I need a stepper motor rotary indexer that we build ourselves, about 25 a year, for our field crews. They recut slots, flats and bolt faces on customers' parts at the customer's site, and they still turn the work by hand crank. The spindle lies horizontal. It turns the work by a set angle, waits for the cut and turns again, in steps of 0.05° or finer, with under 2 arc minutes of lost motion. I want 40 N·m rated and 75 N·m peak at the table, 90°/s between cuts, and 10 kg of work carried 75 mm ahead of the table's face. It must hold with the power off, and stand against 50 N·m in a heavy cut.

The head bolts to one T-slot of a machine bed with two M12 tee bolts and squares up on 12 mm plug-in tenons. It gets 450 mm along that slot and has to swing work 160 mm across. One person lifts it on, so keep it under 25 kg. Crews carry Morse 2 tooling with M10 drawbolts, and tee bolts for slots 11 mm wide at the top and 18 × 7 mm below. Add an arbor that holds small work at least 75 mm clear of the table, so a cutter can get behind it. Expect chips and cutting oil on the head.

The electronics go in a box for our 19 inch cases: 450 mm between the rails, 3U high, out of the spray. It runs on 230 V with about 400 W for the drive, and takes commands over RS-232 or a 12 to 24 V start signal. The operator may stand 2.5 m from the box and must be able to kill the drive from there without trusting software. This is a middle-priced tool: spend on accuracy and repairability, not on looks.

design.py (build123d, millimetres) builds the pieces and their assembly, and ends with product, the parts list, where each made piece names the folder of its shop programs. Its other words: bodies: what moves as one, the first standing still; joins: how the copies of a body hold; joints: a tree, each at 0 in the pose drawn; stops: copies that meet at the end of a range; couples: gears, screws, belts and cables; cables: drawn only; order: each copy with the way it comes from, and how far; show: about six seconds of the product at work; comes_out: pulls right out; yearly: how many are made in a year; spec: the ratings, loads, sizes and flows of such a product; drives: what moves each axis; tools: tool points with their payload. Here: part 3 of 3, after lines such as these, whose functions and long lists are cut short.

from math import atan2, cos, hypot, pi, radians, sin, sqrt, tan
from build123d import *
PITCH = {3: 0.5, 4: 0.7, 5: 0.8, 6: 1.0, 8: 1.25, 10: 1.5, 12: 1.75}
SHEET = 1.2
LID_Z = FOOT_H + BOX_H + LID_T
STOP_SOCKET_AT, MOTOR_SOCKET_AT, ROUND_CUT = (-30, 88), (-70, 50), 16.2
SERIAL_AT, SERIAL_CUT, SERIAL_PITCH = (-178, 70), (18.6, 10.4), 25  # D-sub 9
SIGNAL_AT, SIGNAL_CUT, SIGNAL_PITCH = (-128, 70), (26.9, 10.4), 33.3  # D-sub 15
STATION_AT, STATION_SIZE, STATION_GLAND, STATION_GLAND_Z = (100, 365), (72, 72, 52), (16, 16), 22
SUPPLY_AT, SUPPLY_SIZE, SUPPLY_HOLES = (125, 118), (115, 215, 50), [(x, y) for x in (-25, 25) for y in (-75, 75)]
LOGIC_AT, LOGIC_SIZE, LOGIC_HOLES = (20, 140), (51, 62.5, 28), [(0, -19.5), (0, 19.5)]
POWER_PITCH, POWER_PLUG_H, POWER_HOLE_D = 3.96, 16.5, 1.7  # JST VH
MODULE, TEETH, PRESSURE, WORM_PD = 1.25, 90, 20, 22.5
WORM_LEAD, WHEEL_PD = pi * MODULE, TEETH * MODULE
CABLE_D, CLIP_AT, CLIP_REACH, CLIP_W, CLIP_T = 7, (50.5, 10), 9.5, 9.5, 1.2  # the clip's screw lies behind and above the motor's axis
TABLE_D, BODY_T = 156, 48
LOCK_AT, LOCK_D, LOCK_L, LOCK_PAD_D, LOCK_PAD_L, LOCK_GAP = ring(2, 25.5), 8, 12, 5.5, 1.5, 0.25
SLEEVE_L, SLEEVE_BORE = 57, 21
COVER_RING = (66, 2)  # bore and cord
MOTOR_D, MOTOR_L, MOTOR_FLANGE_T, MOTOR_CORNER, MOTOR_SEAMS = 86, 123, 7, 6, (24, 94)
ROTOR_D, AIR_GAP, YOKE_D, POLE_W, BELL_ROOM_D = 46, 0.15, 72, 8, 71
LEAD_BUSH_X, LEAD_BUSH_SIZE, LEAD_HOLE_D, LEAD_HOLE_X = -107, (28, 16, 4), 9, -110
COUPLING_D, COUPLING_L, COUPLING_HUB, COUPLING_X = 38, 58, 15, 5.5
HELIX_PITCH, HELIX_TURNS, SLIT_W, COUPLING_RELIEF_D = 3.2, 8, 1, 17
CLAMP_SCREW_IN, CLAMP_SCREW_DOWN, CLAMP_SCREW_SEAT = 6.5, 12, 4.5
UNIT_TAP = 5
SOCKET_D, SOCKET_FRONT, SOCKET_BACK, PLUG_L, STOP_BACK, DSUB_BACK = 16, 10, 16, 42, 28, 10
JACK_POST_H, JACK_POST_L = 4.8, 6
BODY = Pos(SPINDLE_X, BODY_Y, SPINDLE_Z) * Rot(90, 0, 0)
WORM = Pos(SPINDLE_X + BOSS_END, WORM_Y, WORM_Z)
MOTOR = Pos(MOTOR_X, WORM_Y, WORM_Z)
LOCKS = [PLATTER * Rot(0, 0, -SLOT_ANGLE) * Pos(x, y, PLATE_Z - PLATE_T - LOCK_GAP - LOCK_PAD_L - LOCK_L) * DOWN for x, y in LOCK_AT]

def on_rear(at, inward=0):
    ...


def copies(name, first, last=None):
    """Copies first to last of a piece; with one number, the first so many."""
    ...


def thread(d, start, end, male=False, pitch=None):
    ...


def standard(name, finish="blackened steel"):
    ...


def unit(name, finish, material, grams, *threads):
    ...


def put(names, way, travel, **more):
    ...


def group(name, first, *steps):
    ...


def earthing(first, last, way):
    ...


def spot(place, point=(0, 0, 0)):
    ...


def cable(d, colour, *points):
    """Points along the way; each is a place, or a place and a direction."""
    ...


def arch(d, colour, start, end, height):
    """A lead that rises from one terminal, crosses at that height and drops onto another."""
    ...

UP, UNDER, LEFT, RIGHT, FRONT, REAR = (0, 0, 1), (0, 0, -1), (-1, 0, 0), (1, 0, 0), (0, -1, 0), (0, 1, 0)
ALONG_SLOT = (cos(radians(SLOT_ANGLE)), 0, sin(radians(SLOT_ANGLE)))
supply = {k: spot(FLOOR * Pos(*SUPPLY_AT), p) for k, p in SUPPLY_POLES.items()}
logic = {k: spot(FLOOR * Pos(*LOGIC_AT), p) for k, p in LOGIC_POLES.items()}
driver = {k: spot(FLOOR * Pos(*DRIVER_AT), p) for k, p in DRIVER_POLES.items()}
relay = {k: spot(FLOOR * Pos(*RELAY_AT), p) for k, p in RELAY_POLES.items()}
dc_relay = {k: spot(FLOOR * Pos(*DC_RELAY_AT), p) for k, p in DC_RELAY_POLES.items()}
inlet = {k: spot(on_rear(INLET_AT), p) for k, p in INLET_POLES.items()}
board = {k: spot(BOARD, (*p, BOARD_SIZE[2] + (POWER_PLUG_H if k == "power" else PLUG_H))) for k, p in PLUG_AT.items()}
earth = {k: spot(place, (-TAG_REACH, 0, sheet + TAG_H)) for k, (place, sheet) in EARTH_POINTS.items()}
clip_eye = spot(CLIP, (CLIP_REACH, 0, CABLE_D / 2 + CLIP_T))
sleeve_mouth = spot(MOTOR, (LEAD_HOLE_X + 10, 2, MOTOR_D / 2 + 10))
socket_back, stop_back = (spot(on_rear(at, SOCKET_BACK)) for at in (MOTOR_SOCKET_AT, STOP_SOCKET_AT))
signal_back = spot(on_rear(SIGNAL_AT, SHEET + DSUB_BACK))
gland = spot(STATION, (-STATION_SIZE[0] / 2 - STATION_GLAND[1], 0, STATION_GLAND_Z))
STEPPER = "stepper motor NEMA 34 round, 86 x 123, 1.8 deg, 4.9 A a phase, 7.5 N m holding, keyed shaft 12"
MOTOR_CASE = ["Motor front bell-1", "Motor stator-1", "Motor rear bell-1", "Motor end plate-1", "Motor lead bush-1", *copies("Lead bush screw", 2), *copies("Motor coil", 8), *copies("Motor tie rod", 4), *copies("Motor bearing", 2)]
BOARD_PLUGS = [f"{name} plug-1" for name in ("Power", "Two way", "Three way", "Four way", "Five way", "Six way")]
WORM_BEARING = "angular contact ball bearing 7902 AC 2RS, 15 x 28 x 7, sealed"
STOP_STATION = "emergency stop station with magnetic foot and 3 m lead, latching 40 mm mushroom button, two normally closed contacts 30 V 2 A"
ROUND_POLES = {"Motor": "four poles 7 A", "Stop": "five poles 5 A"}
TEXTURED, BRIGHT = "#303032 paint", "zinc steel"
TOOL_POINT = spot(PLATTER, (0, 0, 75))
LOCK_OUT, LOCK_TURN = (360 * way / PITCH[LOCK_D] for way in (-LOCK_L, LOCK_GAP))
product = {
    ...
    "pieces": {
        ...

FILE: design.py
        "Lead bush screw": unit(STEPPER, BRIGHT, "steel", 0.3),
        "Motor tie rod": unit(STEPPER, BRIGHT, "steel", 10),
        "Motor bearing": unit(STEPPER, "steel", "steel", 37),
        "Motor rotor": unit(STEPPER, "steel", "steel", 950),
        "Coupling": unit("helical beam coupling 38 x 58, keyed clamp hubs 12 and 12, 10 N m", "blackened steel", "stainless steel", 330,
                         *[thread(5, (x, SLIT_W / 2, -CLAMP_SCREW_DOWN), (x, 14, -CLAMP_SCREW_DOWN)) for x in (CLAMP_SCREW_IN, COUPLING_L - CLAMP_SCREW_IN)]),
        "Worm": unit("worm of a matched rotary-table set 90:1, module 1.25, pitch diameter 22.5, right hand, case hardened 58 HRC, flanks ground, bore 14", "steel", "steel", 60),
        "Worm wheel": unit("throated ring wheel of a matched rotary-table set 90:1, module 1.25, centres 67.5, CuSn12, bore 72", "bronze", "phosphor bronze", 1030),
        "Worm spring pin": unit("spring pin ISO 8752 4 x 18", "blackened steel", "spring steel", 1.1),
        "Worm bearing outer ring": unit(WORM_BEARING, "steel", "steel", 11),
        "Worm bearing inner ring": unit(WORM_BEARING, "steel", "steel", 5),
        "Journal bush": unit("flanged sintered bronze bush 45 x 51 x 35, bore F7 as sold and H7 when pressed in", "bronze", "sintered bronze", 115),
        "Drive pin": unit("hardened dowel pin ISO 8734 4 x 12", "steel", "steel", 1.2),
        "Drawbolt washer": unit("heavy washer DIN 6340 10.5 x 28 x 4", "blackened steel", "steel", 16),
        "Table lock screw": unit("set screw M8 x 12 with brass pad and locking patch", "blackened steel", "steel", 4, thread(LOCK_D, (0, 0, 0), (0, 0, -LOCK_L), True)),
        "Key": unit("parallel key DIN 6885 A 4 x 4 x 12", "steel", "steel", 1.4),
        "Rim oiler": unit("drive-in ball oiler 6, domed head", "blackened steel", "steel", 2),
        "Face oiler": unit("drive-in ball oiler 6 x 6, flush", "brass", "brass", 1),
        "Lip seal": unit("shaft seal DIN 3760 A 22 x 32 x 7 NBR", "black rubber", "rubber NBR", 6),
        "Cover O-ring": {"bought": "ORING {}x{}".format(*COVER_RING), "material": "rubber NBR"},
        "Power supply": unit("enclosed power supply S-400-60 with fan, 230 V in, 60 V 6.7 A 400 W out", "aluminium", "aluminium", 850, *[thread(4, (x, y, 0), (x, y, UNIT_TAP)) for x, y in SUPPLY_HOLES]),
        "Logic supply": unit("enclosed power supply RS-15-12, 230 V in, 12 V 1.3 A 15 W out", "aluminium", "aluminium", 130, *[thread(3, (x, y, 0), (x, y, UNIT_TAP)) for x, y in LOGIC_HOLES]),
        "Stepper driver": unit("microstepping driver DM860, 24 to 80 V, 7.2 A peak", "black paint", "aluminium", 570),
        "Relay": unit("power relay G7L-2A-TUB, two poles 250 V 25 A, coil 12 V 1.9 W", "#d8d4c4 plastic", "PBT", 90),
        "DC relay": unit("DC power relay with flange, one normally open pole 100 V DC 10 A, coil 12 V 2 W", "#d8d4c4 plastic", "PBT", 70),
        "Mains inlet": unit("IEC C14 inlet module 250 V 6 A with two-pole switch, fuses T4A and filter", "black plastic", "PA6", 110),
        "Stop box": unit(STOP_STATION, "yellow plastic", "PC", 150),
        "Stop button": unit(STOP_STATION, "red plastic", "PA6", 45),
        **{f"{name} socket": unit(f"panel socket GX16, {poles} and screen", "chrome", "zinc", 12, thread(SOCKET_D, (0, 0, 0), (0, 0, -11), True, 1), thread(SOCKET_D, (0, 0, 2), (0, 0, SOCKET_FRONT), True, 1))
           for name, poles in ROUND_POLES.items()},
        **{f"{name} plug": unit(f"keyed cable plug GX16, {poles}, with cable clamp", "chrome", "zinc", 22, thread(SOCKET_D, (0, 0, 3), (0, 0, SOCKET_FRONT), False, 1)) for name, poles in ROUND_POLES.items()},
        "Ring nut": unit("panel nut M16 x 1, 19 across flats", "chrome", "brass", 3, thread(SOCKET_D, (0, 0, 0), (0, 0, 3), False, 1)),
        "Serial socket": unit("D-sub 9 socket with M3 ears", BRIGHT, "steel", 8, *[thread(3, (s * SERIAL_PITCH / 2, 0, 0), (s * SERIAL_PITCH / 2, 0, -5)) for s in (-1, 1)]),
        "Signal socket": unit("D-sub 15 socket with M3 ears", BRIGHT, "steel", 11, *[thread(3, (s * SIGNAL_PITCH / 2, 0, 0), (s * SIGNAL_PITCH / 2, 0, -5)) for s in (-1, 1)]),
        "Power plug": unit("connector JST VH, 2 ways, 10 A, header with latched plug", "white plastic", "PA6", 1.2),
        "Two way plug": unit("connector JST XH, 2 ways, 3 A, header with plug", "white plastic", "PA6", 0.5),
        "Three way plug": unit("connector JST XH, 3 ways, 3 A, header with plug", "white plastic", "PA6", 0.7),
        "Four way plug": unit("connector JST XH, 4 ways, 3 A, header with plug", "white plastic", "PA6", 0.9),
        "Five way plug": unit("connector JST XH, 5 ways, 3 A, header with plug", "white plastic", "PA6", 1.1),
        "Six way plug": unit("connector JST XH, 6 ways, 3 A, header with plug", "white plastic", "PA6", 1.3),
        "Earth tag": unit("crimp ring terminal M4", "brass", "brass", 1.5),
        "Toothed lock washer": unit("toothed lock washer DIN 6797 A 4.3", BRIGHT, "steel", 0.2),
        "Earth stud": standard("STUD M4x12", BRIGHT),
        "Earth nut": standard("ISO4032 M4", BRIGHT),
        "Standoff": standard("STANDOFF M3x10", BRIGHT),
        "Foot": {"bought": "FOOT 20x7"},
        **{name: standard(f"CLINCH M{d}", BRIGHT) for name, d in (("Lid nut", 5), ("Side nut", 5), ("Floor nut", 4), ("Inlet nut", 3))},
        **{name: standard(f"ISO7380 {size}") for name, size in (("Lid screw", "M5x8"), ("Side screw", "M5x8"), ("Supply screw", "M4x5"), ("Floor screw", "M4x8"), ("Inlet screw", "M3x8"),
                                                               ("Logic supply screw", "M3x4"), ("Board screw", "M3x8"), ("Clip screw", "M4x12"), ("Guard screw", "M4x8"))},
        "Jack post": unit("D-sub jack post M3, hexagon 5", "chrome", "brass", 1, thread(3, (0, 0, 0), (0, 0, -JACK_POST_L), True)),
        "Cable clip": unit("nylon P-clip for 7 mm cable, M4", "black plastic", "PA6", 0.6),
        "Dog screw": standard("ISO7380 M4x12", BRIGHT),
        **{name: standard(f"ISO4762 {size}") for name, size in (("Handle screw", "M4x12"), ("Upright screw", "M6x20"), ("Table bolt", "M10x35"), ("Cover screw", "M5x12"), ("Coupling screw", "M5x16"),
                                                               ("Motor screw", "M5x16"), ("Wheel screw", "M5x25"), ("Plate screw", "M5x16"), ("Drawbolt", "M10x40"))},
        **{name: standard(f"ISO4026 {size}") for name, size in (("Backlash screw", "M5x25"), ("Nut set screw", "M3x4"), ("Adjusting screw", "M5x8"), ("Sleeve clamp screw", "M8x10"))},
        "Backlash nut": standard("ISO4035 M5"),
        "Upright dowel": standard("ISO2338 5x20", "steel"),
        "Wheel dowel": standard("ISO2338 5x20", "steel"),
    },
    "bodies": {
        "frame": [],
        "table": ["Platter-1", "Taper sleeve-1", "Face oiler-1", "Felt ring-1", "Worm wheel-1", "Wheel dowel-1", *copies("Wheel screw", 4), "Retaining plate-1", *copies("Plate screw", 4),
                  *copies("Adjusting screw", 4), "Taper shank-1", "Drawbolt washer-1", "Drawbolt-1", "Arbor flange-1", "Drive dog-1", "Dog screw-1", "Centre stud-1", "Spacer-1",
                  *copies("Drive pin", 4), "Disc-1", "Collar nut-1"],
        "worm": ["Worm shaft-1", "Worm-1", "Worm spring pin-1", *copies("Worm bearing inner ring", 2), "End play nut-1", "Nut set screw-1", "Key-1", "Coupling-1", *copies("Coupling screw", 2),
                 "Motor rotor-1"],
        **{f"lock {k}": [f"Table lock screw-{k}"] for k in (1, 2)},
    },
    "joins": [
        *[[c, "Tray-1", "press"] for c in copies("Lid nut", 4) + copies("Floor nut", 8) + copies("Standoff", 6) + copies("Earth stud", 5)],
        *[[c, "Front plate-1", "press"] for c in ["Lid nut-5", "Lid nut-7", *copies("Side nut", 4), "Earth stud-6"]],
        *[[c, "Rear panel-1", "press"] for c in ["Lid nut-6", "Lid nut-8", *copies("Side nut", 5, 8), *copies("Inlet nut", 2), "Earth stud-7"]],
        ["Earth stud-8", "Lid-1", "press"],
        *[[c, "Tray-1", "glue"] for c in copies("Foot", 6)],
        *[[c, "Controller board-1", "solder"] for c in BOARD_PLUGS],
        ["Base-1", "Lid-1", "rests"],  # only to show the two together; the head is stored bolted to a shelf, and for work it is bolted to a machine's bed by the base's slots and tenon holes
        *[[c, "Base-1", "press"] for c in copies("Upright dowel", 2)],
        *[[c, "Table body-1", "press"] for c in ("Journal bush-1", "Rim oiler-1")],
        *[[c, "Platter-1", "press"] for c in ("Taper sleeve-1", "Face oiler-1", "Wheel dowel-1")],
        *[[c, "Eccentric sleeve-1", "press"] for c in copies("Worm bearing outer ring", 2)],
        *[[c, "Worm shaft-1", "press"] for c in ("Worm-1", "Worm spring pin-1", *copies("Worm bearing inner ring", 2))],
        *[[c, "Spacer-1", "press"] for c in copies("Drive pin", 4)],
        ["Lip seal-1", "Rear cover-1", "press"],
        ["Coupling-1", "Worm shaft-1", "clamp"],
        ["Coupling-1", "Motor rotor-1", "clamp"],
    ],
    "joints": [
        {"name": "table", "type": "hinge", "on": "frame", "moves": "table", "at": spot(BODY, (0, 0, -BODY_T / 2)), "axis": list(FRONT)},
        {"name": "worm", "type": "hinge", "on": "frame", "moves": "worm", "at": spot(WORM, (SLEEVE_L / 2, 0, 0)), "axis": list(RIGHT)},
        *[{"name": f"lock {k}", "type": "screw", "on": "frame", "moves": f"lock {k}", "at": spot(place), "axis": list(FRONT), "pitch": PITCH[LOCK_D], "range": [LOCK_OUT, LOCK_TURN], "comes_out": True}
          for k, place in enumerate(LOCKS, 1)],
    ],
    "stops": [{"joint": f"lock {k}", "at": LOCK_TURN, "between": [f"Table lock screw-{k}", "Retaining plate-1"]} for k in (1, 2)],
    "couples": [{"follows": "worm", "drive": "table", "ratio": -TEETH, "between": ["Worm-1", "Worm wheel-1"]}],
    # From rest, at a friction of 0.15, the mesh passes 25% through 90:1: with the table's own drag the rating takes 2.0 N m and the peak 3.7 of the motor's 4.2 N m.
    # The teeth touch along lines, at 210 MPa under the rating and 290 MPa under the peak.
    # The speed is that of the traverse between cuts, where 15 N m are left; on 60 V the rating holds to 30 degrees a second, and cutting feeds stay under 20.
    "drives": [{"joint": "table", "by": ["Motor stator-1", "Motor rotor-1"], "rated": 40, "peak": 75, "speed": 90, "brake": False}],
    "tools": [{"on": "Spacer-1", "at": TOOL_POINT, "payload_kg": 10}],

    # Rails: mains 230 V 4 A from the fused, switched inlet; 60 V 6.7 A from the power supply; 12 V 1.3 A from the logic supply; 5 V 0.1 A from the controller's regulator.
    # Motor: 4.9 A a phase from the stepper driver (7.2 A peak), by a screened 4 x 0.75 mm2 lead, the rear socket and the sleeved cable.
    # Stepper driver: 60 V by two 1.5 mm2 wires; step, direction and enable from the controller's driver plug.
    # Stop button: in its own station, by the rear stop socket. One contact is in series with both relays' coils: one relay breaks both mains poles of the 60 V supply, the DC relay its 60 V to the driver;
    # the other goes to the signal socket, for the machine's own stop chain. With the station unplugged the drive is dead.
    # Start, hold and home inputs and the move-done output: isolated, by the signal socket. Commands: RS-232, by the serial socket.
    # Earth: from the inlet to the tray, and from there to both supplies, front plate, rear panel and lid; the motor's frame by its green lead, the screen and the plug's shell.
    # There is no brake and no encoder: the worm locks itself, steps are counted, and the lock screws hold the table for heavy cuts.
    # The motor's cable is 2 m long and the stop station's 3 m; both are drawn without their slack
    "cables": [
        *[cable(1.6, colour, (spot(MOTOR, (LEAD_HOLE_X + dx, dy, BELL_ROOM_D / 2 - 1)), UP), (spot(MOTOR, (LEAD_HOLE_X + dx, dy, MOTOR_D / 2 + 2)), UP), ([sleeve_mouth[0], sleeve_mouth[1] + dy / 2, sleeve_mouth[2] + dz], RIGHT))
          for colour, dx, dy, dz in (("red", -2.6, -1.2, 2), ("white", -1.6, 1.8, 2.4), ("green", 1.4, -2.2, -0.6), ("yellow", 1.8, 1.4, -0.6), ("orange", -0.4, -0.4, 0.9))],
        cable(CABLE_D, "black", (sleeve_mouth, (1, 0.2, -0.05)), (spot(MOTOR, (-60, 15, 47)), (1, 0.5, -0.17)), (spot(MOTOR, (-18, 46, 40)), (1, 1, -0.2)),
              ([*clip_eye[:2], clip_eye[2] + CLIP_W], UNDER), ([*clip_eye[:2], clip_eye[2] - CLIP_W], UNDER), ((-90, 232, LID_Z + 4.5), REAR), ((-88, 330, LID_Z + 4.5), REAR),
              ((-79, 368, 90), UNDER), (spot(on_rear(MOTOR_SOCKET_AT, -PLUG_L)), FRONT)),
        cable(6, "grey", (driver["motor"], UP), ((-52, 165, 68), REAR), ((-64, 230, 62), REAR), (socket_back, REAR)),
        cable(2.6, "brown", (inlet["L"], FRONT), ((134, 226, 82), LEFT), ((96, 238, 86), (-1, 0.5, 0)), (relay["L in"], UNDER)),
        cable(2.6, "blue", (inlet["N"], FRONT), ((137, 227, 71), LEFT), ((98, 258, 82), (-1, 0.6, 0)), (relay["N in"], UNDER)),
        cable(2.6, "green", (inlet["E"], FRONT), ((178, 231.5, 52), (1, 0, -0.4)), ((189, 234, 36), UNDER), (earth["inlet"], UNDER)),
        arch(2.6, "brown", relay["L out"], supply["L"], 104),
        arch(2.6, "blue", relay["N out"], supply["N"], 91),
        arch(2.2, "brown", relay["L in"], logic["L"], 90),
        arch(2.2, "blue", relay["N in"], logic["N"], 110),
        cable(2.6, "green", (earth["supplies"], UP), ((189, 217, 58), UP), ((166, 216, 78), LEFT), (supply["E"], UNDER)),
        cable(2.2, "green", (supply["E"], UP), ((122, 229, 62), LEFT), ((56, 224, 58), (-1, -0.7, 0)), (logic["E"], UNDER)),
        cable(2.6, "green", (earth["rear"], UP), ((192, 272, 54), REAR), (earth["rear panel"], REAR)),
        cable(2.6, "green", (earth["front"], UP), ((192, 30, 54), FRONT), (earth["front plate"], FRONT)),
        cable(2.6, "green", (earth["lid"], UP), ((196, 180, 60), (0, -1, 0.6)), ((196, 110, 70), FRONT), ((196, 90, 85), UP), ((196, 110, 100), REAR), ((180, 232, 98), (-0.4, 1, 0)), (earth["lid plate"], UP)),
        cable(3, "red", (supply["+3"], UP), ((70, 220, 74), LEFT), ((22, 217, 72), LEFT), (dc_relay["+ in"], UNDER)),
        cable(3, "red", (dc_relay["+ out"], UP), ((-28, 192, 68), FRONT), ((-30, 140, 68), (-0.7, -1, 0)), (driver["+"], UNDER)),
        cable(3, "black", (supply["-3"], UP), ((96, 218, 80), LEFT), ((-32, 148, 74), (-0.7, -1, -0.1)), (driver["-"], UNDER)),
        arch(1.6, "red", logic["+"], [board["power"][0] - POWER_PITCH / 2, *board["power"][1:]], 92),
        cable(1.6, "black", (logic["-"], UP), ((-10, 196, 84), LEFT), ((-84, 202, 80), LEFT), ([board["power"][0] + POWER_PITCH / 2, *board["power"][1:]], UNDER)),
        arch(1.6, "orange", [board["coil"][0] - 1.25, *board["coil"][1:]], relay["coil a"], 80),
        arch(1.6, "black", [board["coil"][0] + 1.25, *board["coil"][1:]], relay["coil b"], 76),
        arch(1.6, "orange", relay["coil a"], dc_relay["coil a"], 72),
        arch(1.6, "black", relay["coil b"], dc_relay["coil b"], 68),
        cable(4, "grey", (board["driver"], UP), ((-160, 172, 72), (0.5, -1, 0)), ((-68, 72, 72), (1, -0.7, 0)), (driver["signal"], UNDER)),
        cable(3.5, "yellow", (board["stop"], UP), ((-95, 208, 98), (1, 0.3, 0)), ([stop_back[0] + 2, *stop_back[1:]], REAR)),
        cable(3, "yellow", ([stop_back[0] - 2, *stop_back[1:]], FRONT), ((-52, 256, 94), LEFT), ((-102, 258, 86), LEFT), ([signal_back[0] + 7, *signal_back[1:]], REAR)),
        cable(6, "black", (spot(on_rear(STOP_SOCKET_AT, -PLUG_L)), REAR), ((-26, STATION_AT[1], 65), UNDER), ((10, STATION_AT[1], STATION_GLAND_Z), RIGHT), (gland, RIGHT)),
        cable(3.5, "grey", (board["serial"], UP), ((-172, 260, 56), UP), (spot(on_rear(SERIAL_AT, SHEET + DSUB_BACK)), REAR)),
        cable(4.5, "grey", (board["signal"], UP), ((-123, 259, 54), UP), (signal_back, REAR)),
    ],
    # The centre stud and the screws of wheel, drive dog and motor are set with thread locker.
    # The plate screws and the adjusting screws take a removable thread locker, since the drawbolt bears on their plate; it is drawn to 20 N m.
    # There is no oil bath: worm and wheel are packed with gear grease, which is topped up through the rim oiler; the face oiler oils the bearing face.
    # The mesh is set and the sleeve clamped first; the motor is then brought in line within its float and screwed tight.
    "order": [
        {"put": ["Tray-1"]},
        put(copies("Lid nut", 4), UNDER, 8),
        put(copies("Floor nut", 8), UNDER, 8),
        put(copies("Standoff", 6) + copies("Earth stud", 5), UNDER, 20),
        put(copies("Foot", 6), UNDER, 10),
        *earthing(1, 5, UP),
        put(["Power supply-1", "Logic supply-1", "Stepper driver-1", "Relay-1", "DC relay-1"], UP, 120),
        put(copies("Supply screw", 4) + copies("Logic supply screw", 2), UNDER, 15),
        put(copies("Floor screw", 8), UP, 60),
        group("controller", "Controller board-1", put(BOARD_PLUGS, UP, 15)),
        put("@controller", UP, 120),
        put(copies("Board screw", 6), UP, 20),
        group("front", "Front plate-1", put(["Lid nut-5", "Lid nut-7"], UNDER, 8), put(copies("Side nut", 2), RIGHT, 8), put(copies("Side nut", 3, 4), LEFT, 8),
              put("Earth stud-6", FRONT, 20), *earthing(6, 6, REAR), put("Front panel-1", FRONT, 20), put(copies("Handle", 2), FRONT, 20), put(copies("Handle screw", 4), REAR, 30)),
        put("@front", FRONT, 40),
        group("rear", "Rear panel-1", put(["Lid nut-6", "Lid nut-8"], UNDER, 8), put(copies("Side nut", 5, 6), RIGHT, 8), put(copies("Side nut", 7, 8), LEFT, 8),
              put(copies("Inlet nut", 2), FRONT, 8), put("Earth stud-7", REAR, 20), *earthing(7, 7, FRONT),
              put(["Mains inlet-1", "Stop socket-1", "Motor socket-1"], REAR, 60), put(copies("Ring nut", 2), FRONT, 40), put(["Serial socket-1", "Signal socket-1"], FRONT, 20),
              put(copies("Inlet screw", 2) + copies("Jack post", 4), REAR, 15)),
        put("@rear", REAR, 70),
        put([f"Side screw-{k}" for k in (1, 2, 5, 6)], LEFT, 15),
        put([f"Side screw-{k}" for k in (3, 4, 7, 8)], RIGHT, 15),
        group("lid", "Lid-1", put("Earth stud-8", UP, 20), *earthing(8, 8, UNDER)),
        put("@lid", UP, 20),
        put(copies("Lid screw", 8), UP, 15),
        group("worm", "Worm shaft-1", put("Worm-1", RIGHT, 45), put("Worm spring pin-1", UP, 25), put(["Worm bearing inner ring-2", "Worm bearing outer ring-2"], LEFT, 85)),
        group("sleeve", "Eccentric sleeve-1", put(["Worm bearing inner ring-1", "Worm bearing outer ring-1"], LEFT, 20)),
        group("platter", "Platter-1", put(["Taper sleeve-1", "Face oiler-1"], FRONT, 60), put(["Felt ring-1", "Wheel dowel-1"], REAR, 50), put("Worm wheel-1", REAR, 50), put(copies("Wheel screw", 4), REAR, 35)),
        group("cover", "Rear cover-1", put("Lip seal-1", REAR, 15), put("Cover O-ring-1", FRONT, 15)),
        group("table", "Table body-1", put("Journal bush-1", REAR, 50), put("Rim oiler-1", LEFT, 15),
              put("@platter", FRONT, 50), put("Retaining plate-1", REAR, 25), put(copies("Adjusting screw", 4), REAR, 25), put(copies("Plate screw", 4), REAR, 35),
              put("@worm", LEFT, 105, lead=WORM_LEAD, at=spot(WORM)), put("@sleeve", LEFT, 85), put("End play nut-1", LEFT, 30), put("Nut set screw-1", REAR, 20), put("Key-1", UP, 25),
              put("Clamp shoe-1", REAR, 25), put(["Backlash screw-1", "Sleeve clamp screw-1"], REAR, 30), put("Backlash nut-1", REAR, 15),
              put("@cover", REAR, 25), put(copies("Cover screw", 4) + copies("Table lock screw", 2), REAR, 20)),
        group("motor", MOTOR_CASE + ["Motor rotor-1"], put("Coupling-1", RIGHT, 35), put("Coupling screw-1", FRONT, 30)),
        group("arbor", "Arbor flange-1", put("Drive dog-1", ALONG_SLOT, 15), put("Dog screw-1", ALONG_SLOT, 20)),
        group("spacer", "Spacer-1", put(copies("Drive pin", 2), REAR, 15), put(copies("Drive pin", 3, 4), FRONT, 15)),
        group("head", "Base-1", put(copies("Upright dowel", 2), LEFT, 20), put("Upright-1", LEFT, 20), put(copies("Upright screw", 3), LEFT, 30),
              put("@table", UP, 130), put(copies("Table bolt", 2), UNDER, 50), put("@motor", LEFT, 75), put(copies("Motor screw", 4), LEFT, 25), put("Coupling screw-2", FRONT, 30),
              put("Coupling guard-1", UP, 60), put(copies("Guard screw", 2), UP, 15),
              put("Cable clip-1", LEFT, 15), put("Clip screw-1", LEFT, 20),
              put("Taper shank-1", FRONT, 75), put("Drawbolt washer-1", REAR, 15), put("Drawbolt-1", REAR, 55), put("@arbor", FRONT, 35), put("@spacer", FRONT, 30),
              put("Centre stud-1", FRONT, 100), put("Disc-1", FRONT, 30), put("Collar nut-1", FRONT, 25)),
        put("@head", UP, 30),
        put(["Motor plug-1", "Stop plug-1"], REAR, 20),
        put(["Stop box-1", "Stop button-1"], UP, 30),
    ],
    "show": [step for k in range(1, 6) for step in ({"move": {"table": 40 * k}, "seconds": 1.1}, {"move": {"table": 40 * k}, "seconds": 0.2})],
    "spec": {"grams": 25000, "volts": 230, "watts": 400, "mates": [["Upright-1", "NEMA 34"]], "loads": [{"joint": "table", "newton_metres": 40}]},
}
